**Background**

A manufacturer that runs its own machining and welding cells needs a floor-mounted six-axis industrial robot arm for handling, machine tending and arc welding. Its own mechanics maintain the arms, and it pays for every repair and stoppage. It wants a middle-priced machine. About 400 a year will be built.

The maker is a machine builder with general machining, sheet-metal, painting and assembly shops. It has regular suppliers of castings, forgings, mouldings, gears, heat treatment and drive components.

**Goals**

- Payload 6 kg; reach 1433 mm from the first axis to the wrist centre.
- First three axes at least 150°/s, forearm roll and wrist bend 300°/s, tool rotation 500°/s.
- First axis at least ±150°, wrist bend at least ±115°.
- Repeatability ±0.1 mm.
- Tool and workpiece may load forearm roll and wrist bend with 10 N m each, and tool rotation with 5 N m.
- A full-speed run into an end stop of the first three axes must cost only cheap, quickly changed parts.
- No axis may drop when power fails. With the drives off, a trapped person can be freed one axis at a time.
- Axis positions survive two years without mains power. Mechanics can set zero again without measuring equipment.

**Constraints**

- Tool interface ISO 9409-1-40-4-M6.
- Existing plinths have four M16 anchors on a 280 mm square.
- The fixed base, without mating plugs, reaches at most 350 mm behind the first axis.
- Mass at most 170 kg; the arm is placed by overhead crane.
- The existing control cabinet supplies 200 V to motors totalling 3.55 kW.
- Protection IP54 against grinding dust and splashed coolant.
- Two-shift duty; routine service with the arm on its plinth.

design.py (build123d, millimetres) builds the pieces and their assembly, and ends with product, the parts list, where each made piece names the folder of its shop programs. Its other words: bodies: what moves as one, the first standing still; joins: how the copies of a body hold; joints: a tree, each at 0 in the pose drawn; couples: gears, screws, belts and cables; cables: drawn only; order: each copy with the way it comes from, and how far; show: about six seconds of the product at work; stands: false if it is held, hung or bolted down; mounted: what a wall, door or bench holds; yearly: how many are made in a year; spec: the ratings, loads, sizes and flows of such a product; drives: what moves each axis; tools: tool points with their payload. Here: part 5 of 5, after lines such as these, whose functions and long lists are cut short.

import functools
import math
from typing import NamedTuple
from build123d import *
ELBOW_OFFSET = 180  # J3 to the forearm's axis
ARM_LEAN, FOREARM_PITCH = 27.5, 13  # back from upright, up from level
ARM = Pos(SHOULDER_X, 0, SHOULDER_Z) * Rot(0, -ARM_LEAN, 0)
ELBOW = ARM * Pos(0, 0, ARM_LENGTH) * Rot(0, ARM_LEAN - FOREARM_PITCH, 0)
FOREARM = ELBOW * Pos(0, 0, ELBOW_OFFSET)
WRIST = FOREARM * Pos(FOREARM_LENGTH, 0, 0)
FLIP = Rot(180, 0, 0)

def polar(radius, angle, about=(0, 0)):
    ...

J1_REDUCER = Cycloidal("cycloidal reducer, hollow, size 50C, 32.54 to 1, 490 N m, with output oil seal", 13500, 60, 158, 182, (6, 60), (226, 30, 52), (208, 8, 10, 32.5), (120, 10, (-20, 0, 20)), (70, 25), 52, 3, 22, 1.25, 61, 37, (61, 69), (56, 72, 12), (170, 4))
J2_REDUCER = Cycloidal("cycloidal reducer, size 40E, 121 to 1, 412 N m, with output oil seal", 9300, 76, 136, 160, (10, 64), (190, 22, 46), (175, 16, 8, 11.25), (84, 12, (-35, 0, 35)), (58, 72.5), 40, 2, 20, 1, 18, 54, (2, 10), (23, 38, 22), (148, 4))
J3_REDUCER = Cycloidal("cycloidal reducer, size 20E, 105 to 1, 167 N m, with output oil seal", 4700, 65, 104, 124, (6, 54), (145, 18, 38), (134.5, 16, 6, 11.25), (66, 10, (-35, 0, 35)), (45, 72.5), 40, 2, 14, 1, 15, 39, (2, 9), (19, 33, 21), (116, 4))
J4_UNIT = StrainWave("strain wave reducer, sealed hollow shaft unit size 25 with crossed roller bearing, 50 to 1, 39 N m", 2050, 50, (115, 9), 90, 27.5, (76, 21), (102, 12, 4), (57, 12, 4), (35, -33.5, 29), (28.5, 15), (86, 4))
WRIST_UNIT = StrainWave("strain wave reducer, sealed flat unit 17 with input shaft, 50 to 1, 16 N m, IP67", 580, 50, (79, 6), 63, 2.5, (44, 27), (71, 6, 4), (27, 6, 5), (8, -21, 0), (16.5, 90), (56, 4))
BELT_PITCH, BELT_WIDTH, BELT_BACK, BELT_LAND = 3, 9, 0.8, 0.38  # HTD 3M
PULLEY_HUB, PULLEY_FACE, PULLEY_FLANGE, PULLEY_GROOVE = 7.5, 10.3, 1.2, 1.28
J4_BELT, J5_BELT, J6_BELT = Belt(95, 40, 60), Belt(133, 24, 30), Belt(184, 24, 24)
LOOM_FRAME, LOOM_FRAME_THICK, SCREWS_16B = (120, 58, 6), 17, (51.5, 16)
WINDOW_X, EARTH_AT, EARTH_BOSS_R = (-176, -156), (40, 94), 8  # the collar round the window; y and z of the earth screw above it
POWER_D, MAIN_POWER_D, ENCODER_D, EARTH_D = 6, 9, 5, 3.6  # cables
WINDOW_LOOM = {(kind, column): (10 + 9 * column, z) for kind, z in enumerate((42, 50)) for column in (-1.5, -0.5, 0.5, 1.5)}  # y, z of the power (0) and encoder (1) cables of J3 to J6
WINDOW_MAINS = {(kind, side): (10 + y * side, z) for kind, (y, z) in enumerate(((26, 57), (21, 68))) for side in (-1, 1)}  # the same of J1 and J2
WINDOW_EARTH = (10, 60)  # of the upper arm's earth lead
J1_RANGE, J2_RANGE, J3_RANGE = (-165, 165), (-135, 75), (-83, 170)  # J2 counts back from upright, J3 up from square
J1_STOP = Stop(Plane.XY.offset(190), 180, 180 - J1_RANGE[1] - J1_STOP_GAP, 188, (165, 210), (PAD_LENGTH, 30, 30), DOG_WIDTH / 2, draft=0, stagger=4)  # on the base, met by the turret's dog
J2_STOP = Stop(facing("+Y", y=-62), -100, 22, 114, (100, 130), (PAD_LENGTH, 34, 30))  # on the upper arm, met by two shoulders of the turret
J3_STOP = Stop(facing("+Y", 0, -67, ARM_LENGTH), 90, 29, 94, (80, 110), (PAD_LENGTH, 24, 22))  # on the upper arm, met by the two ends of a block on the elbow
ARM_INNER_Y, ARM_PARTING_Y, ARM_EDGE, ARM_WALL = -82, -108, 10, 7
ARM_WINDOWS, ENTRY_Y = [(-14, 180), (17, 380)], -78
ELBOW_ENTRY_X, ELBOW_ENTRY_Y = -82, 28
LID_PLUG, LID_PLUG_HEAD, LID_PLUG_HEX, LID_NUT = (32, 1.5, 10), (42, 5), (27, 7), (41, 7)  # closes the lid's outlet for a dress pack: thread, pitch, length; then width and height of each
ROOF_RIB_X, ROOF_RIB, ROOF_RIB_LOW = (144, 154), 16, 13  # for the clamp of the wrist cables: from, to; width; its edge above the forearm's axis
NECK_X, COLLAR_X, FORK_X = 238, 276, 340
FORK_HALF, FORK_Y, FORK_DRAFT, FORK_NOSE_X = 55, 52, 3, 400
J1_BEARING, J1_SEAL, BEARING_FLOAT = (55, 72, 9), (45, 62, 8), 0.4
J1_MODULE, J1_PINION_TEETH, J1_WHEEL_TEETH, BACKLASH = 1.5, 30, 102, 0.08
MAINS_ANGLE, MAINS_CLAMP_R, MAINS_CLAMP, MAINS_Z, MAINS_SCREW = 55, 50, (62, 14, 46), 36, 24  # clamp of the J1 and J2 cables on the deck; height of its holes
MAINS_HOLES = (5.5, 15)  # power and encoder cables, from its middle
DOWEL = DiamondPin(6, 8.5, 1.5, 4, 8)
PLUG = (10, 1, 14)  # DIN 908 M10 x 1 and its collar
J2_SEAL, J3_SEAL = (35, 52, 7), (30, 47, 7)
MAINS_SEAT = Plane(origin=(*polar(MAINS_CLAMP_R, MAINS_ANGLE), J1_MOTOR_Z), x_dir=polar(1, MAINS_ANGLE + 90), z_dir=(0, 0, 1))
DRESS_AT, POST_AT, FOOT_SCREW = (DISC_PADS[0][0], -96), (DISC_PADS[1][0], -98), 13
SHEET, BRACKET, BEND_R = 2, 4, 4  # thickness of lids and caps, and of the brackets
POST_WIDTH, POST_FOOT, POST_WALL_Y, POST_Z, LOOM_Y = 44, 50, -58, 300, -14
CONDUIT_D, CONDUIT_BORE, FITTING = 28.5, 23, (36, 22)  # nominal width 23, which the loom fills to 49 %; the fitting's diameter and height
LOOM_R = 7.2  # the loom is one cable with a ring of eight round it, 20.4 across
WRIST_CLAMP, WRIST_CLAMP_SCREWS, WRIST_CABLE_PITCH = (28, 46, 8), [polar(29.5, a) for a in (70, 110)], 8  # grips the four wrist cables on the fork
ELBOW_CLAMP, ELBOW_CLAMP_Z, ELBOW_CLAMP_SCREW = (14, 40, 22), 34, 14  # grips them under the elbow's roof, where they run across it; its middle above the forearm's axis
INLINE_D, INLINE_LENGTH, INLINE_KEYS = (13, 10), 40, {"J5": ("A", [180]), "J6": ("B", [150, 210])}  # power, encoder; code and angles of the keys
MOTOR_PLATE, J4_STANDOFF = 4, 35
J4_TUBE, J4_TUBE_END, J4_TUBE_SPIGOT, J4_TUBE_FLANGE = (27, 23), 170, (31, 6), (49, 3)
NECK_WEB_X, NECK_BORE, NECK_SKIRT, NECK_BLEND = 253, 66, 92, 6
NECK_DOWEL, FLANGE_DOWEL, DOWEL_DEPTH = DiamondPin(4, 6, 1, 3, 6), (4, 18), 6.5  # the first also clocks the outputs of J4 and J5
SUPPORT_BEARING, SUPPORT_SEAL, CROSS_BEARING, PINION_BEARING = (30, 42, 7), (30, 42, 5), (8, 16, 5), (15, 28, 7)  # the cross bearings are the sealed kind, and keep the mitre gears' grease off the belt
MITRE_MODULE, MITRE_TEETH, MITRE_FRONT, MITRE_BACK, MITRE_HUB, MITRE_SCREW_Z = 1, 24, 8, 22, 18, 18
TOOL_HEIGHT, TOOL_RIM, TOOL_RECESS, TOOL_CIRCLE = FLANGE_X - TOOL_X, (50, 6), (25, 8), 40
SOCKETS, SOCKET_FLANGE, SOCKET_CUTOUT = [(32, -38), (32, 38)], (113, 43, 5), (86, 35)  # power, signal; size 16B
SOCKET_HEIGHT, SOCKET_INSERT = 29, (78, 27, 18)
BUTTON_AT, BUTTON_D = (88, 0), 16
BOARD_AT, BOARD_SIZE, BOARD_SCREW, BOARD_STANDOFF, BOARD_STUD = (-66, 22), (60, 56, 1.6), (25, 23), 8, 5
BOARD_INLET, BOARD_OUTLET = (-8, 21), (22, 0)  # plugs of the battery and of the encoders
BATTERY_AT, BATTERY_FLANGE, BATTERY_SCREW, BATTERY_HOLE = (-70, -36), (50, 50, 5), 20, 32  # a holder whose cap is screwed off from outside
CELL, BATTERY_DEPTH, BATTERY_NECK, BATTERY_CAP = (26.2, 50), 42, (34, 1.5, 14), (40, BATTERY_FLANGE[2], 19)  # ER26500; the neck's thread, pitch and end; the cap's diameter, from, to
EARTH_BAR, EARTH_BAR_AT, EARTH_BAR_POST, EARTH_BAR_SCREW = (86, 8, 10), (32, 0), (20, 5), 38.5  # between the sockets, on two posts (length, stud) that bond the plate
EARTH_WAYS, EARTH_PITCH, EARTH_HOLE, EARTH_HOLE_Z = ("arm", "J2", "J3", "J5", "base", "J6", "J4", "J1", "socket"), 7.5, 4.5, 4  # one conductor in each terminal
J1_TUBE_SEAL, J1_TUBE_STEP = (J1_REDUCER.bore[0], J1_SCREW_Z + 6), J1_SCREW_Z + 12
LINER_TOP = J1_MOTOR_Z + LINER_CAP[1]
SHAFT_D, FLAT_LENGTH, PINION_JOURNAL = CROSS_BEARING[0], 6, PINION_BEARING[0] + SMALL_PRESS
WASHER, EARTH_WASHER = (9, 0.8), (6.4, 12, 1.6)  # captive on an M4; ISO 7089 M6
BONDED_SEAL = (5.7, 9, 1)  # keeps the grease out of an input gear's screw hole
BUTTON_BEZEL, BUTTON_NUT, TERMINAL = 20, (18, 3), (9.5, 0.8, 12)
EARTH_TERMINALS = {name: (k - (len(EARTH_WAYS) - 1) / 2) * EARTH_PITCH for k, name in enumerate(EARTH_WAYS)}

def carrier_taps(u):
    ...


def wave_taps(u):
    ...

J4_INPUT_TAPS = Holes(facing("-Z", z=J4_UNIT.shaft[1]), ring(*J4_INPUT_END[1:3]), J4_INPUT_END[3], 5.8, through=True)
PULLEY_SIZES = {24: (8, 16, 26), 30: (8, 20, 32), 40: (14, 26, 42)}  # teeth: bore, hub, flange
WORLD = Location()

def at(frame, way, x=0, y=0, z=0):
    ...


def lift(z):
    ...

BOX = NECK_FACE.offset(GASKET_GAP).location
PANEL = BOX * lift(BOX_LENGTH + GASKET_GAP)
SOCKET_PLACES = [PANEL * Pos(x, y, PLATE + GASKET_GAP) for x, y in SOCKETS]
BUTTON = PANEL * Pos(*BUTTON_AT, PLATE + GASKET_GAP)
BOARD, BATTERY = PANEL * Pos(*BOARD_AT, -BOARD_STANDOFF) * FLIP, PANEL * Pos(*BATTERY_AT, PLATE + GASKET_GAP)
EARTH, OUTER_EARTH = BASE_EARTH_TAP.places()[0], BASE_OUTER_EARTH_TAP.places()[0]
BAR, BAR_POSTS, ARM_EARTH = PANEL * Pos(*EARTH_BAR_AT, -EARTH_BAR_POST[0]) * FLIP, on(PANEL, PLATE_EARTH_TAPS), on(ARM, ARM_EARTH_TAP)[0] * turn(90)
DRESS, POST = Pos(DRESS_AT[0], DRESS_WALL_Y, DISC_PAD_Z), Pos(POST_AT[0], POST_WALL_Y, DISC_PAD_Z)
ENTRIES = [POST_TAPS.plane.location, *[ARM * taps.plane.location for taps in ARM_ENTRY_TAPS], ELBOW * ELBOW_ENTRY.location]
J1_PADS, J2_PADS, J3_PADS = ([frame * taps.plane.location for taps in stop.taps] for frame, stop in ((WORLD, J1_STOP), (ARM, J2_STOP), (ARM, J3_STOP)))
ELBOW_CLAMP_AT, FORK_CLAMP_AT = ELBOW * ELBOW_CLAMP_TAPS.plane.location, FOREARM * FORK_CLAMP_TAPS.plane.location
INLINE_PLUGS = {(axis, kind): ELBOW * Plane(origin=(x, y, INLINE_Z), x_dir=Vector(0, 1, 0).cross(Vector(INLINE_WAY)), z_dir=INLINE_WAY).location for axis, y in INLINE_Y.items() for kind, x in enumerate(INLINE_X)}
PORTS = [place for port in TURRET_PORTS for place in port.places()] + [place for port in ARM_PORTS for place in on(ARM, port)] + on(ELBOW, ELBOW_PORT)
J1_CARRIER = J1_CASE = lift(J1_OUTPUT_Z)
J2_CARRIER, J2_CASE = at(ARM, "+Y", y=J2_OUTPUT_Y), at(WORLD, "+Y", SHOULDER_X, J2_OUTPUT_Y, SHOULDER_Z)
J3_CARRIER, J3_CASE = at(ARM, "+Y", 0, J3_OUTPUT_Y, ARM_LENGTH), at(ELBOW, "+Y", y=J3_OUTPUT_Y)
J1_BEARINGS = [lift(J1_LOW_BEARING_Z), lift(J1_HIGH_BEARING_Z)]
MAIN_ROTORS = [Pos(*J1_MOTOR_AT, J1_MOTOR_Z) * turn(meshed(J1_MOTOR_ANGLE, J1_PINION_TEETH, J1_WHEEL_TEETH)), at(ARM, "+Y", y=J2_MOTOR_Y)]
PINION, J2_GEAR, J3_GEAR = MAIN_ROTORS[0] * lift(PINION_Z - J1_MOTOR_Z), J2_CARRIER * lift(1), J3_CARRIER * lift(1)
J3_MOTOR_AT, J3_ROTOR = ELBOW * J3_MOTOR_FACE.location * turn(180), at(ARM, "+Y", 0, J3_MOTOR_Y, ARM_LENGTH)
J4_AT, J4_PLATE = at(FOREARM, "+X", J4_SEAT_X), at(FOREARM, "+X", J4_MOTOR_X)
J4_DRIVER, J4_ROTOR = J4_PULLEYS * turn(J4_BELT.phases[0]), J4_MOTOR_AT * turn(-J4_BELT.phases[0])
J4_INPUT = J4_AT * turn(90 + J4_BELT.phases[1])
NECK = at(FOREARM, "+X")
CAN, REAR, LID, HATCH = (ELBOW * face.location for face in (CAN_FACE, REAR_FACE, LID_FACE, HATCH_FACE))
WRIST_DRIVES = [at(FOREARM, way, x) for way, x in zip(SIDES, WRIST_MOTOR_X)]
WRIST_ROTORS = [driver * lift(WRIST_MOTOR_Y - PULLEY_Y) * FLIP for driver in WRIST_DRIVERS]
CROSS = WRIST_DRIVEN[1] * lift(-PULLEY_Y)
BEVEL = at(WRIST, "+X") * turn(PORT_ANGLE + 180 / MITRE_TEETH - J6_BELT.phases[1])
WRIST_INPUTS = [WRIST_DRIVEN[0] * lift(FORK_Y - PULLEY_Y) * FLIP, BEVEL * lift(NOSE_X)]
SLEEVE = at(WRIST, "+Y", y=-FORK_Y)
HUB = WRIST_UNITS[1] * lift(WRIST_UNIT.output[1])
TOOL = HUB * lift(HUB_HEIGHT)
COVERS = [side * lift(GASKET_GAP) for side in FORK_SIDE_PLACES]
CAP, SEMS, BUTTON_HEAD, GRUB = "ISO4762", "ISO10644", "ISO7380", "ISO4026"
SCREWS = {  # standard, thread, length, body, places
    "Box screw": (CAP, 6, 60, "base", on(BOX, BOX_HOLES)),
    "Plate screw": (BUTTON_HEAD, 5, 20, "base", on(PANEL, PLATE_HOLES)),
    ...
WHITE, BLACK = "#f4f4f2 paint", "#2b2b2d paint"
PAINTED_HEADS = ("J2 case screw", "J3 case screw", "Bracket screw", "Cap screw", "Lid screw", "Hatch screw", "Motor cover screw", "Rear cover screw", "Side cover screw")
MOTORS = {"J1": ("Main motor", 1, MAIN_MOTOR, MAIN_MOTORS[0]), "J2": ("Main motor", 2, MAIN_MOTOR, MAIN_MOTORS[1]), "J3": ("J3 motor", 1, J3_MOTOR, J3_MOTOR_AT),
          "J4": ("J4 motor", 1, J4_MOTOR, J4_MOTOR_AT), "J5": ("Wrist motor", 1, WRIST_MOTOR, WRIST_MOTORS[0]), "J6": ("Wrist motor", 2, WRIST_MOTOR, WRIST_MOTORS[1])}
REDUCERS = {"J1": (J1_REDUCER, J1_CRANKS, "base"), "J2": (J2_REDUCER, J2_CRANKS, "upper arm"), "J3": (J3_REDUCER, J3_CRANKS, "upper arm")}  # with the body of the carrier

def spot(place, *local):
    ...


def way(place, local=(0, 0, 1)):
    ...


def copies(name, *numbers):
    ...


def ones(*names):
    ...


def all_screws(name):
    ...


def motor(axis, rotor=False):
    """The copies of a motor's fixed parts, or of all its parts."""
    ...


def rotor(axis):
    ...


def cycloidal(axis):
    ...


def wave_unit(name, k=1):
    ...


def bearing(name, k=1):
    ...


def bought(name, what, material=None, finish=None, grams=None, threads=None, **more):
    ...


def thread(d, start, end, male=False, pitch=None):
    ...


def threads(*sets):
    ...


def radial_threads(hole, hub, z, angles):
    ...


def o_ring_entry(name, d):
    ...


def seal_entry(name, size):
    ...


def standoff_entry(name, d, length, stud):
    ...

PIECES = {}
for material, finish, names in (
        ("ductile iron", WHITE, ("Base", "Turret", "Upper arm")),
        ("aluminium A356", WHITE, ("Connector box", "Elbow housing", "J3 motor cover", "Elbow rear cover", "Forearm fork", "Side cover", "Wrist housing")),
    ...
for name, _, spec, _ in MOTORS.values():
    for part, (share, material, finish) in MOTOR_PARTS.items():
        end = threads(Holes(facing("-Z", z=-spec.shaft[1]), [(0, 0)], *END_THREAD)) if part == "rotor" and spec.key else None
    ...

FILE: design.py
for axis, (unit, _, _) in REDUCERS.items():
    for part, share, finish in (("case", 0.35, WHITE), ("main bearings", 0.06, "bright steel"), ("carrier", 0.4, "grey steel"), ("cycloid discs", 0.12, "blackened steel"), ("crank", 0.07 / unit.cranks, "bright steel")):
        PIECES |= bought(f"{axis} reducer {part}", unit.name, "alloy steel", finish, share * unit.grams, threads(carrier_taps(unit)) if part == "carrier" else None)
    PIECES |= bought(f"{axis} reducer seal", unit.name, "rubber NBR", "black rubber", 0.001 * unit.grams)
    PIECES |= o_ring_entry(f"{axis} carrier", unit.carrier) | o_ring_entry(f"{axis} case", unit.pilot)
for name, unit, finish in (("J4", J4_UNIT, "grey steel"), ("Wrist", WRIST_UNIT, BLACK)):
    PIECES |= bought(f"{name} reducer housing", unit.name, "alloy steel", finish, 0.595 * unit.grams)
    PIECES |= bought(f"{name} reducer seal", unit.name, "rubber NBR", "black rubber", 0.005 * unit.grams)
    PIECES |= bought(f"{name} reducer output", unit.name, "bearing steel", "bright steel", 0.22 * unit.grams, threads(wave_taps(unit)))
    PIECES |= bought(f"{name} reducer wave generator", unit.name, "alloy steel", "bright steel", 0.18 * unit.grams, threads(J4_INPUT_TAPS) if unit is J4_UNIT else None)
for side, share in (("inner", 0.35), ("outer", 0.65)):
    for name, number, size, grams in (("Centre", 6811, J1_BEARING, 83), ("Support", 6806, SUPPORT_BEARING, 26)):
        PIECES |= bought(f"{name} bearing {side} ring", "deep groove ball bearing {} C3, {} x {} x {}".format(number, *size), "bearing steel", "bright steel", share * grams)
    for name, number in (("Cross", 688), ("Pinion", 6902)):
        PIECES |= bought(f"{name} bearing {side} ring", f"BEARING {number}")
for axis, spec in (("J4", J4_BELT), ("J5", J5_BELT), ("J6", J6_BELT)):
    PIECES |= bought(f"{axis} belt", f"timing belt round-tooth 3 mm, 9 wide, endless, {spec.teeth * BELT_PITCH} long, {spec.teeth} teeth", "rubber", "black rubber", 0.06 * spec.teeth, flexible=True)
for teeth, (hole, hub, _) in PULLEY_SIZES.items():
    PIECES |= bought(f"Pulley {teeth}T", f"timing pulley HTD 3M, {teeth} teeth, 9 mm belt, bore {hole}", "aluminium 6061", "aluminium", teeth ** 2 / 40, radial_threads(hole, hub, PULLEY_HUB / 2, (0, 90)))
for name, (standard, d, length, _, _) in SCREWS.items():
    if standard == SEMS:
        PIECES |= bought(name, f"socket head cap screw with captive washer, M{d} x {length}", "alloy steel", "blackened steel", 2.3, thread(d, (0, 0, 0), (0, 0, WASHER[1] - length), True))
    else:
        PIECES |= bought(name, f"{standard} M{d}x{length}", finish=WHITE if name in PAINTED_HEADS else None)
for axis, stop in (("J1", J1_STOP), ("J2", J2_STOP), ("J3", J3_STOP)):
    PIECES |= bought(f"{axis} stop pad", "polyurethane buffer pad {} x {} x {}, 95 Shore A, with steel insert, for M5".format(*stop.pad), "TPU", "black rubber", math.prod(stop.pad) / 800)
HOLDER = "panel-mount battery holder for one C cell, with screw cap, seal and fuse, IP65"
DIAMOND_PIN = "diamond locating pin with shoulder, head {} x {}, lands {}, press-fit shank {} r6 x {}, hardened and ground"
BLANKING_PLUG = "blanking plug M32x1.5 with sealing lip and lock nut, polyamide, IP65"
for entry in (
        bought("Power socket", "heavy-duty bulkhead connector size 16B, 40 pins and earth, 16 A 500 V, keyed", "aluminium", "grey paint", 260),
        bought("Signal socket", "heavy-duty bulkhead connector size 16B, 72 pins, shielded, keyed", "aluminium", "grey paint", 260),
        bought("Brake button", "sealed push button for a 16 mm hole, momentary, 24 V 5 A, with nut", "stainless steel 304", "stainless steel", 16, thread(BUTTON_D, (0, 0, 0), (0, 0, -15), True, 1)),
        bought("Brake button nut", "sealed push button for a 16 mm hole, momentary, 24 V 5 A, with nut", "nickel brass", "nickel", 2.4, thread(BUTTON_D, (0, 0, 0), (0, 0, -BUTTON_NUT[1]), False, 1)),
        bought("Brake button seal", "flat sealing ring 16 x 20 x 1, nbr", "rubber NBR", "black rubber", 0.2),
        bought("Socket seal", "flange gasket for a bulkhead connector size 16B, nbr", "rubber NBR", "black rubber", 2.4),
        bought("Battery holder", HOLDER, "PA6", "black plastic", 30, thread(BATTERY_NECK[0], (0, 0, BATTERY_NECK[2]), (0, 0, BATTERY_FLANGE[2]), True, BATTERY_NECK[1])),
        bought("Battery cap", HOLDER, "PA6", "black plastic", 12, thread(BATTERY_NECK[0], (0, 0, BATTERY_CAP[1]), (0, 0, BATTERY_NECK[2]), False, BATTERY_NECK[1])),
        bought("Battery holder seal", "flange gasket 50 x 50 x 1 for a battery holder, nbr", "rubber NBR", "black rubber", 2),
        bought("Battery cell", "primary cell ER26500, 3.6 V 8.5 Ah", "steel", "blue plastic", 52),
        bought("Earth terminal", "crimp ring terminal M5, bare, 1.5-2.5 mm2", "copper, tinned", "tin", 0.8),
        bought("Bonding terminal", "crimp ring terminal M4, bare, 1.5-2.5 mm2", "copper, tinned", "tin", 0.8),
        bought("Earth bar", f"earth terminal bar {EARTH_BAR[1]} x {EARTH_BAR[2]}, {len(EARTH_WAYS)} screw terminals 0.75-6 mm2, tinned brass", "brass", "tin", 50),
        bought("Pinion circlip", "bore circlip DIN 472 28 x 1.2, groove 29.4 x 1.3", "spring steel", "blackened steel", 1.8, flexible=True),
        bought("Grease plug", "screw plug M10x1 with captive seal, steel, hexagon socket 5", "mild steel S235", "zinc steel", 7.3, thread(PLUG[0], (0, 0, 0), (0, 0, -8), True, PLUG[1])),
        bought("Conduit fitting", f"flanged fitting for corrugated conduit NW {CONDUIT_BORE}, {CONDUIT_D} outside, split, with strain relief insert, IP65", "PA6", "light grey plastic", 25),
        bought("Mains clamp", "split cable clamp block for two cables of 9 and two of 5 mm", "PA6", "black plastic", 38),
        bought("Wrist cable clamp", "split cable clamp plate with rubber insert for four cables 5 to 6 mm", "PA6", "black plastic", 10),
        bought("Elbow cable clamp", "split cable clamp block with rubber insert for four cables 5 to 6 mm", "PA6", "black plastic", 14),
        *[bought(f"{axis} power plug", f"inline power plug and coupler, 13 mm, 5 pins and leading earth, 400 V 6 A, keyed {code}", "PA6", "orange plastic", 12) for axis, (code, _) in INLINE_KEYS.items()],
        *[bought(f"{axis} encoder plug", f"inline signal plug and coupler, 10 mm, 8 pins, 30 V 1.5 A, shielded, keyed {code}", "PA6", "green plastic", 8) for axis, (code, _) in INLINE_KEYS.items()],
        bought("Loom entry frame", "split cable entry frame size 16B, 120 x 58 x 17, with gasket, strain relief and inserts for 13 cables 3 to 9 mm, IP54", "PA6", "black plastic", 110),
        bought("Lid plug", BLANKING_PLUG, "PA6", "white plastic", 15, thread(LID_PLUG[0], (0, 0, 0), (0, 0, -LID_PLUG[2]), True, LID_PLUG[1])),
        bought("Lid plug nut", BLANKING_PLUG, "PA6", "white plastic", 5, thread(LID_PLUG[0], (0, 0, 0), (0, 0, -LID_NUT[1]), False, LID_PLUG[1])),
        bought("Gear screw seal", "bonded seal M5, {} x {} x {}, nitrile".format(*BONDED_SEAL), "steel", "zinc steel", 0.3),
        bought("Blind grommet", "blind rubber grommet for a 40 mm hole, 4 mm sheet", "rubber", "black rubber", 10),
        bought("End washer", "shaft end washer 5.5 x 30 x 3, steel", "steel", "blackened steel", 16),
        bought("Shim", "precision spacer ring 8 x 10.5 x 1, steel", "steel", "bright steel", 0.3),
        bought("Mitre gear", "mitre gear module 1, 24 teeth, bore 8, hardened steel", "steel C45", "blackened steel", 25, radial_threads(SHAFT_D, MITRE_HUB, MITRE_SCREW_Z, (0,))),
        bought("Carrier dowel", DIAMOND_PIN.format(*DOWEL), "bearing steel", "bright steel", 2.1), bought("Forearm dowel", DIAMOND_PIN.format(*NECK_DOWEL), "bearing steel", "bright steel", 0.7),
        bought("Flange dowel", "ISO2338 {}x{}".format(*FLANGE_DOWEL)), bought("Earth washer", "ISO7089 M6"),
        standoff_entry("Board standoff", 3, BOARD_STANDOFF, BOARD_STUD), standoff_entry("Earth bar post", 4, *EARTH_BAR_POST), standoff_entry("J4 standoff", 4, J4_STANDOFF, 8), o_ring_entry("J1 tube", J1_TUBE_SEAL[0]),
        seal_entry("J1", J1_SEAL), seal_entry("J2", J2_SEAL), seal_entry("J3", J3_SEAL), seal_entry("Wrist", SUPPORT_SEAL)):
    PIECES |= entry

INLINE_COPIES = ones(*[f"{axis} {kind} plug" for axis in INLINE_KEYS for kind in ("power", "encoder")])
BODIES = {
    "base": ones("Base", "J1 reducer carrier", "J1 reducer cycloid discs", "Centre bearing outer ring"),
    "turret": ones("Turret", "J1 reducer case", "J1 reducer main bearings", "J1 reducer seal", "J1 case O-ring", "J1 shaft seal", "Dress bracket", "Blind grommet", "Loom post", "Conduit fitting", "J1 liner", "Mains clamp", "J2 reducer case", "J2 reducer main bearings", "J2 reducer seal", "J2 case O-ring", "J2 shaft seal")
    + motor("J1") + motor("J2") + copies("Main motor O-ring", 1, 2) + copies("Centre bearing outer ring", 2) + copies("Grease plug", 1, 2),
    "upper arm": ones("Upper arm", "Shoulder cap", "Elbow cap", *[f"{axis} {part}" for axis in ("J2", "J3") for part in ("reducer carrier", "reducer cycloid discs", "carrier O-ring")])
    + copies("Carrier dowel", 2, 3) + copies("J2 stop pad", 1, 2) + copies("J3 stop pad", 1, 2) + copies("Grease plug", 3, 4) + copies("Conduit fitting", 2, 3) + ones("Bonding terminal"),
    "elbow": ones("Elbow housing", "J3 reducer case", "J3 reducer main bearings", "J3 reducer seal", "J3 case O-ring", "J3 shaft seal", "J3 motor O-ring", "Motor cover gasket", "J3 motor cover", "Rear cover gasket", "Elbow rear cover", "Lid gasket", "Elbow lid", "Lid plug", "Lid plug nut", "Hatch gasket", "Belt hatch", "J4 reducer housing", "J4 reducer seal", "J4 motor plate", "J4 belt", "Elbow cable clamp")
    + motor("J3") + motor("J4") + copies("J4 standoff", 1, 2, 3, 4) + INLINE_COPIES + copies("Grease plug", 5) + copies("Conduit fitting", 4),
    "forearm": ones("Forearm fork", "Forearm neck", "J4 reducer output", "J4 guard tube", "J5 belt", "J6 belt", "Wrist reducer housing", "Wrist reducer seal", "Bearing sleeve", "Support bearing inner ring")
    + motor("J5") + motor("J6") + [c for name in ("Side gasket", "Side cover", "Wrist motor plate", "Cross bearing outer ring") for c in copies(name, 1, 2)] + copies("Forearm dowel", 1, 2) + ones("Wrist cable clamp"),
    "wrist": ones("Wrist housing", "Wrist reducer output", "Support bearing outer ring", "Wrist shaft seal", "Pinion bearing outer ring", "Pinion circlip") + copies("Wrist reducer housing", 2) + copies("Wrist reducer seal", 2) + copies("Forearm dowel", 3),
    "flange": ones("Tool flange", "Flange hub", "Flange dowel") + copies("Wrist reducer output", 2),
    "centre gear": ones("Centre gear", "Centre wheel") + copies("Centre bearing inner ring", 1, 2),
    "J1 rotor": [rotor("J1")] + ones("Main motor key", "J1 pinion", "End washer"),
    "J2 rotor": [rotor("J2")] + copies("Main motor key", 2) + ones("J2 input gear", "Gear screw seal"),
    "J3 rotor": [rotor("J3")] + ones("J3 motor key", "J3 input gear") + copies("Gear screw seal", 2),
    "J4 rotor": [rotor("J4")] + ones("Pulley 40T"),
    "J5 rotor": [rotor("J5")] + copies("Pulley 24T", 1),
    "J6 rotor": [rotor("J6")] + copies("Pulley 24T", 2),
    "J4 input": ones("J4 reducer wave generator", "J4 pulley"),
    "J5 input": ones("Wrist reducer wave generator", "Pulley 30T"),
    "cross shaft": ones("Cross shaft", "Mitre gear") + copies("Pulley 24T", 3) + copies("Cross bearing inner ring", 1, 2) + copies("Shim", 1, 2),
    "J6 input": ones("Pinion shaft", "Pinion bearing inner ring") + copies("Mitre gear", 2) + copies("Shim", 3) + copies("Wrist reducer wave generator", 2),
    **{f"{axis} crank {k + 1}": copies(f"{axis} reducer crank", k + 1) for axis, (unit, _, _) in REDUCERS.items() for k in range(unit.cranks)}}
for name, (_, _, _, body, _) in SCREWS.items():
    BODIES[body] += all_screws(name)

PRESSED = [("Centre wheel-1", "Centre gear-1"), ("Centre bearing inner ring-1", "Centre gear-1"), ("Centre bearing inner ring-2", "Centre gear-1"),
           ("Support bearing outer ring-1", "Wrist housing-1"), ("Pinion bearing inner ring-1", "Pinion shaft-1"), ("J1 liner-1", "Turret-1"),
           ("J1 shaft seal-1", "Turret-1"), ("J2 shaft seal-1", "Turret-1"), ("J3 shaft seal-1", "Elbow housing-1"), ("Wrist shaft seal-1", "Wrist housing-1"),  # their rubber jackets are 0.2 over
           ("Carrier dowel-1", "Base-1"), ("Carrier dowel-2", "Upper arm-1"), ("Carrier dowel-3", "Upper arm-1"),
           ("Forearm dowel-1", "Forearm neck-1"), ("Forearm dowel-2", "Forearm neck-1"), ("Forearm dowel-3", "Wrist housing-1"), ("Flange dowel-1", "Flange hub-1")]  # r6 in H7, the last m6


def hinge(name, fixed, moves, place, limits=None):
    return {"name": name, "type": "hinge", "on": fixed, "moves": moves, "at": spot(place), "axis": way(place), **({"range": list(limits)} if limits else {})}


J4_RANGE, J5_RANGE, J6_RANGE = (-180, 180), (-130, 130), (-360, 360)
J3_POSE = FOREARM_PITCH - ARM_LEAN
JOINTS = [hinge("J1", "base", "turret", J1_CASE, J1_RANGE),
          hinge("J2", "turret", "upper arm", J2_CASE * FLIP, [limit - ARM_LEAN for limit in J2_RANGE]),
          hinge("J3", "upper arm", "elbow", J3_CASE * FLIP, [limit - J3_POSE for limit in J3_RANGE]),
          hinge("J4", "elbow", "forearm", J4_AT, J4_RANGE), hinge("J5", "forearm", "wrist", at(WRIST, "-Y"), J5_RANGE), hinge("J6", "wrist", "flange", TOOL, J6_RANGE),
          hinge("centre gear", "turret", "centre gear", J1_BEARINGS[1]), hinge("J1 rotor", "turret", "J1 rotor", MAIN_ROTORS[0]),
          hinge("J2 rotor", "turret", "J2 rotor", MAIN_ROTORS[1] * FLIP), hinge("J3 rotor", "elbow", "J3 rotor", J3_ROTOR * FLIP),
          hinge("J4 input", "elbow", "J4 input", J4_INPUT), hinge("J4 rotor", "elbow", "J4 rotor", J4_ROTOR * FLIP),
          hinge("J5 input", "forearm", "J5 input", WRIST_INPUTS[0]), hinge("J5 rotor", "forearm", "J5 rotor", WRIST_ROTORS[0]),
          hinge("J6 input", "wrist", "J6 input", WRIST_INPUTS[1]), hinge("J6 rotor", "forearm", "J6 rotor", WRIST_ROTORS[1] * FLIP),
          hinge("cross shaft", "wrist", "cross shaft", CROSS * lift(FORK_Y)),  # it runs in the forearm's sleeve on the J5 axis, and its angle is counted from the wrist
          *[hinge(f"{axis} crank {k + 1}", body, f"{axis} crank {k + 1}", place if axis == "J1" else place * FLIP) for axis, (_, places, body) in REDUCERS.items() for k, place in enumerate(places)]]


def couple(follows, drive, first, second, **more):
    return {"follows": follows, "drive": drive, "between": [first, second], **more}


COUPLES = [
    *[couple(f"{axis} crank {k + 1}", axis, f"{axis} reducer crank-{k + 1}", f"{axis} reducer {'cycloid discs' if axis == 'J2' else 'main bearings'}-1", ratio=-unit.pins if axis == "J2" else unit.pins, unit=True)
      for axis, (unit, _, _) in REDUCERS.items() for k in range(unit.cranks)],
    couple("centre gear", "J1", "Centre gear-1", "J1 reducer crank-1", ratio=-J1_REDUCER.ratio, planet=True),
    couple("J1 rotor", "centre gear", "J1 pinion-1", "Centre wheel-1", ratio=-J1_WHEEL_TEETH / J1_PINION_TEETH),
    couple("J2 rotor", "J2", "J2 input gear-1", "J2 reducer crank-1", ratio=J2_REDUCER.ratio, planet=True),
    couple("J3 rotor", "J3", "J3 input gear-1", "J3 reducer crank-1", ratio=-J3_REDUCER.ratio, planet=True),
    couple("J4 input", "J4", "J4 reducer wave generator-1", "J4 reducer output-1", ratio=-J4_UNIT.ratio, unit=True),
    couple("J4 rotor", "J4 input", "Pulley 40T-1", "J4 pulley-1", belt="J4 belt-1", ratio=J4_BELT.driven / J4_BELT.driver),
    couple("J5 input", "J5", "Wrist reducer wave generator-1", "Wrist reducer output-1", ratio=-WRIST_UNIT.ratio, unit=True),
    couple("J5 rotor", "J5 input", "Pulley 24T-1", "Pulley 30T-1", belt="J5 belt-1", ratio=J5_BELT.driven / J5_BELT.driver),
    couple("J6 input", "J6", "Wrist reducer wave generator-2", "Wrist reducer output-2", ratio=-WRIST_UNIT.ratio, unit=True),
    couple("cross shaft", "J6 input", "Mitre gear-1", "Mitre gear-2", ratio=-1),
    couple("J6 rotor", "cross shaft", "Pulley 24T-2", "Pulley 24T-3", belt="J6 belt-1", ratio=J6_BELT.driven / J6_BELT.driver)]  # it also turns once for each turn of J5, as "with" says of its drive

RATINGS = {"J1": (354, 1060, 175), "J2": (387, 1029, 175), "J3": (167, 412, 185), "J4": (33, 98, 330), "J5": (15, 34, 360), "J6": (11, 33, 600)}  # N m rated and peak, degrees a second
DRIVES = [{"joint": axis, "by": ["{} stator-{}".format(*MOTORS[axis]), rotor(axis)], "rated": rated, "peak": peak, "speed": speed, "brake": True, **({"with": "J5"} if axis == "J6" else {})} for axis, (rated, peak, speed) in RATINGS.items()]


# ---------------------------------------------------------------- order of assembly
def put(names, place=None, travel=40, local=(0, 0, 1)):
    """A step: the copies come along a place's own Z, or along another of its directions."""
    return {"put": [names] if isinstance(names, str) else names, **({"from": way(place, local), "travel": travel} if place else {})}


def fasten(name, *numbers):
    _, _, length, _, places = SCREWS[name]
    return put(copies(name, *numbers) if numbers else all_screws(name), places[numbers[0] - 1 if numbers else 0], length + 3)


def fasten_each(name):
    return [fasten(name, k + 1) for k in range(len(SCREWS[name][4]))]


def group(name, steps, place, travel, local=(0, 0, 1)):
    return [{"group": name, "steps": steps}, put(f"@{name}", place, travel, local)]


def thread_in(name, frame, *moves):
    """A step of several straight moves, listed from the place outward."""
    return {"put": [name], "path": [way(frame, move) for move in moves]}


def stretch(*names, how="opened"):
    # An O-ring is stretched over its spigot ("opened"). An endless belt is slipped over its pulleys with the motor slid in, and tightened ("wound")
    return {"put": list(names), "in_place": how}


def sealed_reducer(axis):
    return [put(cycloidal(axis)), stretch(f"{axis} carrier O-ring-1", f"{axis} case O-ring-1")]


def keyed_motor(axis, place, gear):
    name, k, _, _ = MOTORS[axis]
    return [put(motor(axis, True)), stretch(f"{name} O-ring-{k}"), put(f"{name} key-{k}", place, 8, (1, 0, 0)), put(gear, place * FLIP, 60)]


def belt_motor(axis, plate, wheel):
    place = MOTORS[axis][3] * FLIP
    return [put(motor(axis, True)), put(plate, place, 40), fasten(f"{axis} motor screw"), put(wheel, place, 30), *fasten_each(f"{axis} driver set screw")]


def stop_pads(axis, places, screw_name, first=1):
    return [step for k, place in enumerate(places) for step in (put(f"{axis} stop pad-{k + 1}", place, 10), fasten(screw_name, first + k))]


def cover(gasket_name, name, place, travel=20):
    return [put(gasket_name, place, travel), put(name, place, travel)]


# The cables are drawn through each link before its clamps, conduits and covers are closed round them; the order leaves them out
ORDER = [
    put("Base-1"), put("Carrier dowel-1", WORLD, 20), put("J1 stop block-1", WORLD, 70), fasten("Stop block screw"), *stop_pads("J1", J1_PADS, "J1 pad screw"),
    fasten("Outlet plug"), put("Earth washer-1", OUTER_EARTH, 10), fasten("Outer earth screw"),
    *group("turret", [
        put("Turret-1"), put("J1 shaft seal-1", FLIP, 80),
        *group("centre gear", [put("Centre gear-1"), put("Centre wheel-1", WORLD, 30), put(bearing("Centre", 1), FLIP, 20), put(bearing("Centre", 2), WORLD, 20)], FLIP, 80),
        *group("J1 reducer", sealed_reducer("J1"), FLIP, 40), fasten("J1 case screw")], WORLD, 120),
    fasten("J1 output screw"),
    *group("J1 tube", [put("J1 guard tube-1"), stretch("J1 tube O-ring-1")], FLIP, 240), fasten("J1 tube screw"), put("J1 liner-1", WORLD, 170), fasten("Liner screw"), put("Mains clamp-1", WORLD, 20), fasten("Mains clamp screw"),
    *group("J1 motor", [*keyed_motor("J1", MAIN_ROTORS[0], "J1 pinion-1"), put("End washer-1", FLIP, 10), fasten("J1 pinion screw")], WORLD, 80), fasten("J1 motor screw"),
    put(copies("Grease plug", 1, 2), WORLD, 20), put(["Dress bracket-1", "Loom post-1"], WORLD, 20), fasten("Bracket screw"), put("Blind grommet-1", DRESS, 12, (0, -1, 0)),
    put("Conduit fitting-1", WORLD, 20), fasten("Post entry screw"),
    put("J2 shaft seal-1", J2_CASE, 40), *group("J2 reducer", sealed_reducer("J2"), J2_CASE * FLIP, 60), fasten("J2 case screw"),
    *group("J2 motor", [*keyed_motor("J2", MAIN_ROTORS[1], "J2 input gear-1"), put("Gear screw seal-1", J2_GEAR * FLIP, 10), fasten("J2 gear screw")], J2_CASE, 140), fasten("J2 motor screw"),
    *group("upper arm", [
        put("Upper arm-1"), *stop_pads("J2", J2_PADS, "Arm pad screw"), *stop_pads("J3", J3_PADS, "Arm pad screw", 3), put("Bonding terminal-1", ARM_EARTH, 90), fasten("Arm earth screw"),
        put(copies("Carrier dowel", 2, 3) + copies("Conduit fitting", 2, 3), J2_CASE, 20), fasten("Arm entry screw")], J2_CASE * FLIP, 60),
    fasten("J2 output screw"),
    *group("elbow", [
        put("Elbow housing-1"), put("J3 shaft seal-1", J3_CASE, 80), *group("J3 reducer", sealed_reducer("J3"), J3_CASE * FLIP, 70), fasten("J3 case screw"),
        *group("J3 motor", [*keyed_motor("J3", J3_ROTOR, "J3 input gear-1"), put("Gear screw seal-2", J3_GEAR * FLIP, 10), fasten("J3 gear screw")], J3_CASE, 160), fasten("J3 motor screw"), put("Grease plug-5", PORTS[4], 20), fasten("Pad plug"),
        put(copies("J4 standoff", 1, 2, 3, 4), J4_AT * FLIP, 200),
        *group("J4 reducer", [put(wave_unit("J4")), put("J4 pulley-1", J4_AT * FLIP, 20), fasten("J4 pulley screw")], J4_AT, 80), fasten("J4 case screw"),
        {"group": "J4 motor", "steps": belt_motor("J4", "J4 motor plate-1", "Pulley 40T-1")}, thread_in("@J4 motor", ELBOW, (0, 0, 11), (-200, 0, 0)), stretch("J4 belt-1", how="wound"),
        fasten("J4 plate screw"), put("Elbow cable clamp-1", ELBOW_CLAMP_AT, 140), fasten("Elbow clamp screw"), put("Conduit fitting-4", ENTRIES[3], 20), fasten("Elbow entry screw")], J3_CASE, 70),
    fasten("J3 output screw"), put(copies("Grease plug", 3, 4), J2_CASE * FLIP, 80), put(["Shoulder cap-1", "Elbow cap-1"], J2_CASE * FLIP, 60), fasten("Cap screw"),
    *group("neck", [put("Forearm neck-1"), put("Forearm dowel-1", NECK, 20), put("Forearm dowel-2", NECK * FLIP, 20)], NECK, 20), fasten("Neck screw"), put("J4 guard tube-1", NECK, 180), fasten("J4 tube screw"),
    *group("fork", [put("Forearm fork-1"), put("Wrist cable clamp-1", FORK_CLAMP_AT, 20), fasten("Fork clamp screw")], NECK, 20), put(all_screws("Fork screw"), NECK, 260), fasten("Access plug"),
    *group("wrist housing", [put("Wrist housing-1"), put("Forearm dowel-3", SLEEVE, 20)], NECK, 120), put(wave_unit("Wrist", 1), SLEEVE, 40), fasten("J5 case screw"), put(all_screws("J5 output screw"), CROSS, 90),
    put(bearing("Support"), CROSS, 40), put("Wrist shaft seal-1", CROSS, 40),
    *group("cross shaft", [
        put("Bearing sleeve-1"), put(bearing("Cross", 1), CROSS, 10), put(bearing("Cross", 2), SLEEVE, 10), put("Cross shaft-1", CROSS, 70),
        put("Shim-2", SLEEVE, 20), put("Mitre gear-1", SLEEVE, 20), fasten("Cross gear set screw")], CROSS, 60),
    fasten("Sleeve screw"), put("Shim-1", CROSS, 30), put("Pulley 24T-3", CROSS, 30), *fasten_each("J6 pulley set screw"), put("Pulley 30T-1", SLEEVE, 30), *fasten_each("J5 pulley set screw"),
    *group("pinion", [put("Pinion shaft-1"), put(bearing("Pinion"), BEVEL, 30), put("Shim-3", BEVEL * FLIP, 20), put("Mitre gear-2", BEVEL * FLIP, 20), fasten("Pinion set screw", 1)], BEVEL, 60),
    put("Pinion circlip-1", BEVEL, 30), put(wave_unit("Wrist", 2), BEVEL, 30), fasten("J6 case screw"), put("Pinion set screw-2", SCREWS["Pinion set screw"][4][1], 45), *fasten_each("Wrist plug"),
    *group("flange hub", [put("Flange hub-1"), put("Flange dowel-1", HUB, 20)], HUB, 20), fasten("Hub screw"), put("Tool flange-1", TOOL, 20), fasten("Flange screw"),
    *group("J5 motor", belt_motor("J5", "Wrist motor plate-1", "Pulley 24T-1"), WRIST_DRIVES[0], 120), *group("J6 motor", belt_motor("J6", "Wrist motor plate-2", "Pulley 24T-2"), WRIST_DRIVES[1], 120),
    stretch("J5 belt-1", "J6 belt-1", how="wound"),
    fasten("Wrist plate screw", 1, 2, 3, 4), fasten("Wrist plate screw", 5, 6, 7, 8),
    *cover("Side gasket-1", "Side cover-1", COVERS[0], 30), fasten("Side cover screw", *range(1, 11)), *cover("Side gasket-2", "Side cover-2", COVERS[1], 30), fasten("Side cover screw", *range(11, 21)),
    put(INLINE_COPIES, REAR, 50),
    put("Lid gasket-1", LID, 20), *group("lid", [put("Elbow lid-1"), put("Lid plug-1", LID, 15), put("Lid plug nut-1", LID * FLIP, 15)], LID, 20), fasten("Lid screw"),
    *cover("Hatch gasket-1", "Belt hatch-1", HATCH), fasten("Hatch screw"), *cover("Rear cover gasket-1", "Elbow rear cover-1", REAR), fasten("Rear cover screw"),
    *cover("Motor cover gasket-1", "J3 motor cover-1", CAN, 110), fasten("Motor cover screw"),
    put(ones("Loom entry frame", "Earth terminal"), BOX, 50), fasten("Loom frame screw"), fasten("Earth screw"),
    *cover("Box gasket-1", "Connector box-1", BOX), fasten("Box screw"), put("Box gasket-2", BOX, 20),
    *group("connector plate", [
        put("Connector plate-1"), put(copies("Socket seal", 1, 2) + ones("Brake button seal", "Battery holder seal"), PANEL, 10), put(ones("Power socket", "Signal socket", "Battery holder"), PANEL, 50), fasten("Socket screw"), fasten("Battery screw"),
        put("Brake button-1", PANEL, 40), put("Brake button nut-1", BOARD, 40),
        put(copies("Board standoff", 1, 2, 3, 4), BOARD, 10), put("Battery board-1", BOARD, 10), fasten("Board screw"),
        put(copies("Earth bar post", 1, 2), BAR, 10), put("Earth bar-1", BAR, 10), fasten("Plate earth screw")], PANEL, 50),
    fasten("Plate screw"), put("Battery cell-1", PANEL, 60), put("Battery cap-1", PANEL, 15)]

# ---------------------------------------------------------------- harness
FRAMES = {"base": WORLD, "turret": WORLD, "upper arm": ARM, "elbow": ELBOW, "forearm": FOREARM}
X, Y, Z = Vector(1, 0, 0), Vector(0, 1, 0), Vector(0, 0, 1)
OUT, ALONG = Vector(polar(1, MAINS_ANGLE)), Vector(polar(1, MAINS_ANGLE + 90))  # through the mains clamp, and along it
SOCKET_X, FRAME_X = SOCKET_PLACES[0].position.X + SOCKET_INSERT[2], WINDOW_X[0] - LOOM_FRAME_THICK
SOCKET_Z = [place.position.Z for place in SOCKET_PLACES]
(LOW_X, LOW_Z), (HIGH_X, HIGH_Z) = ARM_WINDOWS
FITTING_Y, ARM_LANE_Y, TRUNK_Z, TRUNK_BEND, LOOM_ASIDE, LANE_PITCH = ENTRY_Y + FITTING[1], -128, 32, 45, 6.3, 8
LOOM_SEATS = {("J6", 0): None, ("J3", 0): 0, "earth": 45, ("J5", 0): 90, ("J4", 1): 135, ("J4", 0): 180, ("J6", 1): 225, ("J5", 1): 270, ("J3", 1): 315}  # angles round the middle cable
COLUMNS = {"J3": 1.5, "J4": -1.5, "J5": 0.5, "J6": -0.5}  # where the cables lie four abreast
# A station is a body, the middle of the cables, their heading, and the way from which their angles count.
# The trunk lies in a wide bow under the web, so that J1 twists 580 of it, 285 degrees a metre; the cables are of the robot grade, for 360.
TRUNK = [("base", (-11, 108, TRUNK_Z), X, Z), ("base", (34, 63, TRUNK_Z), -Y, Z), ("base", OUT * TRUNK_BEND + Z * TRUNK_Z, -OUT, Z), ("base", Z * (TRUNK_Z + TRUNK_BEND), Z, OUT), ("turret", Z * (LINER_TOP - 1), Z, OUT)]
# Each loop runs in a conduit, 620 long at J2 and 580 at J3, which keeps a radius of 55 or more and stays off the stops and covers over the whole range.
SHOULDER_LOOP = [("turret", (POST_AT[0], LOOM_Y, POST_Z + FITTING[1]), Z, Y), ("upper arm", (-163, -55, 310), (0.26, 0.32, 0.91), Y), ("upper arm", (-67, 23, 335), (0.64, 0.38, -0.67), (0, 0.9, 0.4)),
                 ("upper arm", (LOW_X, FITTING_Y, LOW_Z), -Y, (-0.6, 0, -0.8))]

ELBOW_LOOP = [("upper arm", (HIGH_X, FITTING_Y, HIGH_Z), Y, Z), ("upper arm", (-111, 22, 384), (-0.94, -0.33, 0.03), (0, 0.6, 0.8)), ("elbow", (-230, 34, -111), (-0.06, 0.04, 1), Y),
              ("elbow", (ELBOW_ENTRY_X - FITTING[1], ELBOW_ENTRY_Y, 0), X, Y)]
# The wrist cables run forward beside the J4 motor to the clamp under the roof. From there to the fork's clamp they are free: back along the near wall, round a bow behind
# the rear cover, which gives them slack, and through the guard tube. J4 twists 520 or more of each, 345 degrees a metre.
CLAMP_X, BOW_X, BOW_R, BOW_Z = ROOF_RIB_X[0] - ELBOW_CLAMP[2] / 2, 40, 40, 14
WRIST_LOOP = [("elbow", (x, y, ELBOW_OFFSET + z), heading, Z) for (x, y, z), heading in (
    ((44, 38, 0), (1, 0.3, -0.3)), ((106, 37, 5), (1, 0, 1.2)), *[((CLAMP_X, side * ELBOW_CLAMP[0] / 2, ELBOW_CLAMP_Z), -Y) for side in (1, -1)], ((98, -BOW_R, 20), (-1, 0, -0.25)),
    ((BOW_X, -BOW_R, BOW_Z), -X), ((BOW_X - BOW_R, 0, BOW_Z), Y), ((BOW_X, BOW_R, BOW_Z), X), ((120, 0, 0), X), ((J4_TUBE_END - 4, 0, 0), X))]
WRIST_LOOP += [("forearm", (x, 0, 0), X, Z) for x in (NECK_WEB_X + 8, FORK_X)]
TO_ARM = [(body, Vector(middle) - way_on * LOOM_ASIDE, heading, way_on) for body, middle, heading, way_on in TRUNK]
TO_ARM += [("turret", (POST_AT[0], LOOM_Y, POST_Z - BRACKET), Z, Y), *SHOULDER_LOOP, ("upper arm", (LOW_X, ARM_INNER_Y - 5, LOW_Z), -Y, -Z)]
TO_ELBOW = [("upper arm", (LOW_X, ARM_LANE_Y, LOW_Z + 42), Z, -Y), ("upper arm", (HIGH_X, ARM_LANE_Y, HIGH_Z - 42), Z, -Y), ("upper arm", (HIGH_X, ARM_INNER_Y - 5, HIGH_Z), Y, Z),
            *ELBOW_LOOP, ("elbow", (ELBOW_ENTRY_X, ELBOW_ENTRY_Y, 0), X, Y)]


def via(body, point, heading):
    frame = FRAMES[body]
    return [body, spot(frame, *point), way(frame, Vector(heading).normalized())]


def on_base(place, point, heading):
    return ["base", spot(place, *point), way(place, heading)]


def beside(stations, u=0, v=0):
    """The points of a cable that lies u, v from the middle of these stations."""
    planes = [(body, Plane(origin=middle, x_dir=Vector(heading).cross(Vector(first).cross(Vector(heading))), z_dir=heading)) for body, middle, heading, first in stations]
    return [via(body, plane.from_local_coords((u, -v, 0)), plane.z_dir) for body, plane in planes]


def in_loom(stations, seat):
    return beside(stations, *(polar(LOOM_R, LOOM_SEATS[seat]) if LOOM_SEATS[seat] is not None else ()))


def from_socket(kind, pin, at_window, inner=False):
    """From a pin of the power (0) or signal (1) socket to the entry frame, in a loop that lets the plate be drawn 130 back for wiring. The thick cables take the inner loop."""
    (y, z), start = at_window, Vector(SOCKET_X, SOCKETS[kind][0] + pin, SOCKET_Z[kind] + (7, -7)[kind or inner])
    if kind == 0:
        x, half = -226 + pin * (0.15 if inner else 0.65), (start.Z - z) / 2
        first, last = x - SOCKET_X, FRAME_X - x
        loop = [((x, start.Y - first, start.Z), -Y), ((x, -52, start.Z), -Y), ((x, -52 - half, z + half), -Z), ((x, -52, z), Y), ((x, y - last, z), Y)]
    else:
        x = -238 - pin / 2
        loop = [((x, start.Y + x - SOCKET_X, start.Z), Y), ((x + 4, 102, 72), (0.2, 0, 1)), (((x + FRAME_X - 9) / 2, 66, 106), (0.4, -1, 0)), ((FRAME_X - 17, y, z + 17), -Z)]
    return [via("base", start, X), *[via("base", *point) for point in loop], *[via("base", (x, y, z), X) for x in (FRAME_X, WINDOW_X[1])]]


def to_motor(axis, kind, body):
    _, _, spec, place = MOTORS[axis]
    return [[body, spot(place, *(spec.sockets[kind] + Vector(spec.outlet) * spec.plug / 2)), way(place, -Vector(spec.outlet))]]


def to_elbow(axis, kind):
    return from_socket(kind, (-10, 10)[kind] * COLUMNS[axis], WINDOW_LOOM[kind, COLUMNS[axis]]) + in_loom(TO_ARM + TO_ELBOW, (axis, kind))


def round_j3_motor(axis, kind):
    """Over the J3 motor and up the duct."""
    path = [[((-51, 20), (0.25, 1)), ((-24, 47.5), (1, 0)), ((10, 47), (1, 0)), ((42.5, 78), (0, 1))],
            [((-57, 23), (0.3, 1)), ((-23, 53.5), (1, 0)), ((11, 53), (1, 0)), ((34, 76), (-0.1, 1))]][kind]
    return [via("elbow", (x, ELBOW_ENTRY_Y + LANE_PITCH * COLUMNS[axis], z), (dx, 0, dz)) for (x, z), (dx, dz) in path]


def at_plug(axis, kind, end):
    place = INLINE_PLUGS[axis, kind]
    return [["elbow", spot(place, 0, 0, end * INLINE_LENGTH), way(place)]]


def through_j4(axis, kind):
    """From the inline plug through the elbow's clamp, the bow, the guard tube and the fork's clamp."""
    return at_plug(axis, kind, 1) + beside(WRIST_LOOP, WRIST_CABLE_PITCH * (kind - 0.5), WRIST_CABLE_PITCH * COLUMNS[axis])


def to_mains_clamp(kind, side):
    """The J1 (1) and J2 (-1) motors' cables rise beside the loom, and are clamped on the turret."""
    u, v = ((10.8, 5.3), (5.2, 13))[kind]
    hole = MAINS_SEAT.origin + ALONG * side * MAINS_HOLES[kind] + Z * MAINS_Z
    return (from_socket(kind, (30, -25)[kind] * side, WINDOW_MAINS[kind, -side], True) + beside(TRUNK, u, -side * v)
            + [via("turret", hole + OUT * end * MAINS_CLAMP[1] / 2, OUT) for end in (-1, 1)])


MOTOR_LEADS = {  # power and brake, encoder
    "J1": [to_mains_clamp(0, 1) + [via("turret", OUT * 94 + ALONG * 30 + Z * 292, ALONG + Z)], to_mains_clamp(1, 1) + [via("turret", OUT * 82 + ALONG * 40 + Z * 325, ALONG * 0.3 + Z)]],
    "J2": [to_mains_clamp(0, -1) + [via("turret", (70, 92, 267), (0.6, 0.8, 0.2))], to_mains_clamp(1, -1) + [via("turret", (92, 120, 262), (0.2, 1, 0))]],
    "J3": [to_elbow("J3", kind) + [via("elbow", (-47, 74, 11 * (2 * kind - 1)), Y)] for kind in (0, 1)],
    "J4": [to_elbow("J4", kind) + round_j3_motor("J4", kind) + [via("elbow", ((38, 31)[kind], (4, 0)[kind], (124, 118)[kind]), Z)] + [via("elbow", (70, 8, 150), X)] * (1 - kind) for kind in (0, 1)],
    "J5": [through_j4("J5", kind) + [via("forearm", (412, (-4, -22)[kind], 24.5), X)] for kind in (0, 1)],
    "J6": [through_j4("J6", kind) + [via("forearm", ((385, 390)[kind], (4, 8)[kind], (-20, -9)[kind]), ((1, 0, -0.3), (1, 0.5, -0.2))[kind])] for kind in (0, 1)]}
MOTOR_BODIES = {"J1": "turret", "J2": "turret", "J3": "elbow", "J4": "elbow", "J5": "forearm", "J6": "forearm"}


def cable(d, finish, through):
    return {"d": d, "finish": finish, "through": through}


def to_terminal(body, place):
    return [[body, spot(place, TERMINAL[2], 0, 2.2), way(place, -X)]]


CABLES = [cable((MAIN_POWER_D if axis in ("J1", "J2") else POWER_D, ENCODER_D)[kind], "black rubber", leads[kind] + to_motor(axis, kind, MOTOR_BODIES[axis]))
          for axis, leads in MOTOR_LEADS.items() for kind in (0, 1)]
CABLES += [cable((POWER_D, ENCODER_D)[kind], "black rubber", to_elbow(axis, kind) + round_j3_motor(axis, kind) + at_plug(axis, kind, 0)) for axis, kind in INLINE_PLUGS]
CABLES += [cable(CONDUIT_D, "light grey plastic", beside(loop)) for loop in (SHOULDER_LOOP, ELBOW_LOOP)]  # corrugated conduits of the highly flexible polyamide 12 grade round the loom
for pole, finish in ((-1, "red rubber"), (1, "black rubber")):
    x, lug = BOARD_INLET[0] + 1.25 * (1 + pole), 4 * pole
    CABLES += [cable(1.6, finish, [on_base(BATTERY, (lug, 10, -BATTERY_DEPTH), -Z), on_base(BATTERY, (lug, 22, -BATTERY_DEPTH - 7), Y), on_base(BOARD, (x, BOARD_INLET[1], BOARD_SIZE[2]), -Z)]),  # battery to board
               cable(2, finish, [on_base(BUTTON, (lug, 0, -33), -Z), on_base(BUTTON, (lug, -14, -43), -Y), via("base", (SOCKET_X, SOCKETS[0][0] + 31 + lug, SOCKET_Z[0] + 7), -X)])]  # brake button to power socket
CABLES += [cable(4, "grey rubber", [on_base(BOARD, (*BOARD_OUTLET, BOARD_SIZE[2]), Z), on_base(BOARD, (42, -6, 22), (1, -0.4, 0)), via("base", (SOCKET_X, SOCKETS[1][0] - 33, SOCKET_Z[1] + 7), -X)])]  # board to signal socket
# The earth leads of the base and the upper arm have loops too, and stay on their terminals when the plate is drawn back.
BASE_EARTH_LOOP = [((-243, 18, 107), (0.3, -1, 0)), ((-240, -22, 90), -Z), ((-239, 0, 73), Y), ((-230, 64, 73), (0.6, 1, 0)), ((-196, 80, 84), (1, -0.3, 0.6))]
ARM_EARTH_LOOP = [((-252, -16, 107), -Y), ((-241, -50, 91), (0.4, 0, -1)), ((-231, -22, 75), Y), ((-217, WINDOW_EARTH[0], 66), (1, 0, -0.6)), *[((x, *WINDOW_EARTH), X) for x in (FRAME_X, WINDOW_X[1])]]


def at_bar(name, heading):
    """Every earth conductor enters its terminal from above."""
    return [on_base(BAR, (EARTH_TERMINALS[name], EARTH_BAR[1] / 2, EARTH_HOLE_Z), heading)]


def earth_core(axis):
    """It leaves its power cable's jacket just behind the socket."""
    main = axis in ("J1", "J2")
    (_, pin, _), *_ = MOTOR_LEADS[axis][0] if main else to_elbow(axis, 0)
    return cable(2.6 if main else 2, "green rubber", [via("base", Vector(pin) + X * 2, X - Z)] + at_bar(axis, -Y))


CABLES += [earth_core(axis) for axis in MOTORS]
CABLES += [
    cable(4, "green rubber", [via("base", (SOCKET_X, SOCKETS[0][0] + 37, SOCKET_Z[0] - 7), X)] + at_bar("socket", -Y)),  # from the socket's earth contact
    cable(EARTH_D, "green rubber", at_bar("base", Y) + [via("base", *point) for point in BASE_EARTH_LOOP] + to_terminal("base", EARTH)),  # earth of the base
    cable(EARTH_D, "green rubber", at_bar("arm", Y) + [via("base", *point) for point in ARM_EARTH_LOOP] + in_loom(TO_ARM, "earth")
          + [via("upper arm", (LOW_X, -128, LOW_Z - 16), -Y)] + to_terminal("upper arm", ARM_EARTH))]  # of the upper arm

product = {
    "name": "Six-axis industrial robot arm, 6 kg, 1433 mm",
    "yearly": 400,
    "pieces": PIECES,
    "bodies": BODIES,
    "joins": [[first, second, "press"] for first, second in PRESSED],
    "joints": JOINTS,
    "couples": COUPLES,
    "drives": DRIVES,
    "tools": [{"on": "Tool flange-1", "at": spot(TOOL, 0, 0, TOOL_HEIGHT), "payload_kg": 6}],
    # The cabinet, which is left out, holds the six drives, the brake relays and the two-channel stop circuit; its stop buttons cut the drives and the brake rail.
    # Motor rail: three phases of 200 V from each drive, through the power socket, whose pins bear 16 A; 38 of its 40 are used. Peak currents: J1 and J2 20 A (power cables
    #   of 9 mm, 4 x 1.5 mm2, two pins a phase), J3 13 A, J4 5 A, J5 and J6 3 A (power cables of 6 mm, 4 x 0.75 mm2). The drives limit these currents and trip on overload.
    # Brake rail: 24 V, 3 A, fused in the cabinet, from one relay an axis, on a thin pair in each power cable. While it is held, the brake button closes the rescue
    #   circuit through its own two leads, and the cabinet releases the one axis that is chosen on the pendant.
    # Encoder rail: 5 V, 1 A from the drives, with RS-485, through the signal socket and the six shielded encoder cables of 5 mm.
    # Backup rail: 3.6 V, 0.3 mA from the cell, through its holder's leads, the battery board and the board's lead to the signal socket, then on a pair in each encoder cable.
    # Earth: one lead of 4 mm2 goes from the power socket's earth contact to the earth bar, which takes one conductor in each terminal: leads of 2.5 mm2 to the base and the
    #   upper arm, and the earth core of each of the six power cables; the motors bond the turret, the elbow and the forearm. The bar's posts bond the plate, and the box is
    #   bonded by its screws, all on bare seats. The outer earth screw takes a second conductor.
    "cables": CABLES,
    "order": ORDER,
    "show": [{"move": {"J1": -45, "J2": -60, "J3": 5, "J5": -45}, "seconds": 1.2},
             {"move": {"J2": -78, "J3": 20, "J5": -45, "J6": 90}, "seconds": 0.7},
             {"move": {"J2": -45, "J3": 25, "J5": -60}, "seconds": 0.7},
             {"move": {"J1": 125, "J4": 90, "J5": 60, "J6": -180}, "seconds": 1.6},
             {"move": {"J2": -75, "J3": 18, "J4": 0, "J5": -46}, "seconds": 0.9},
             {"move": {"J1": 0, "J2": 0, "J3": 0, "J4": 0, "J5": 0, "J6": 0}, "seconds": 1.4}],
    "stands": False,
    "mounted": ["Base-1"],
    "spec": {"grams": 145000, "volts": 200, "watts": 3550, "ip": 54, "mates": [["Tool flange-1", "PCD 40"]]},
}
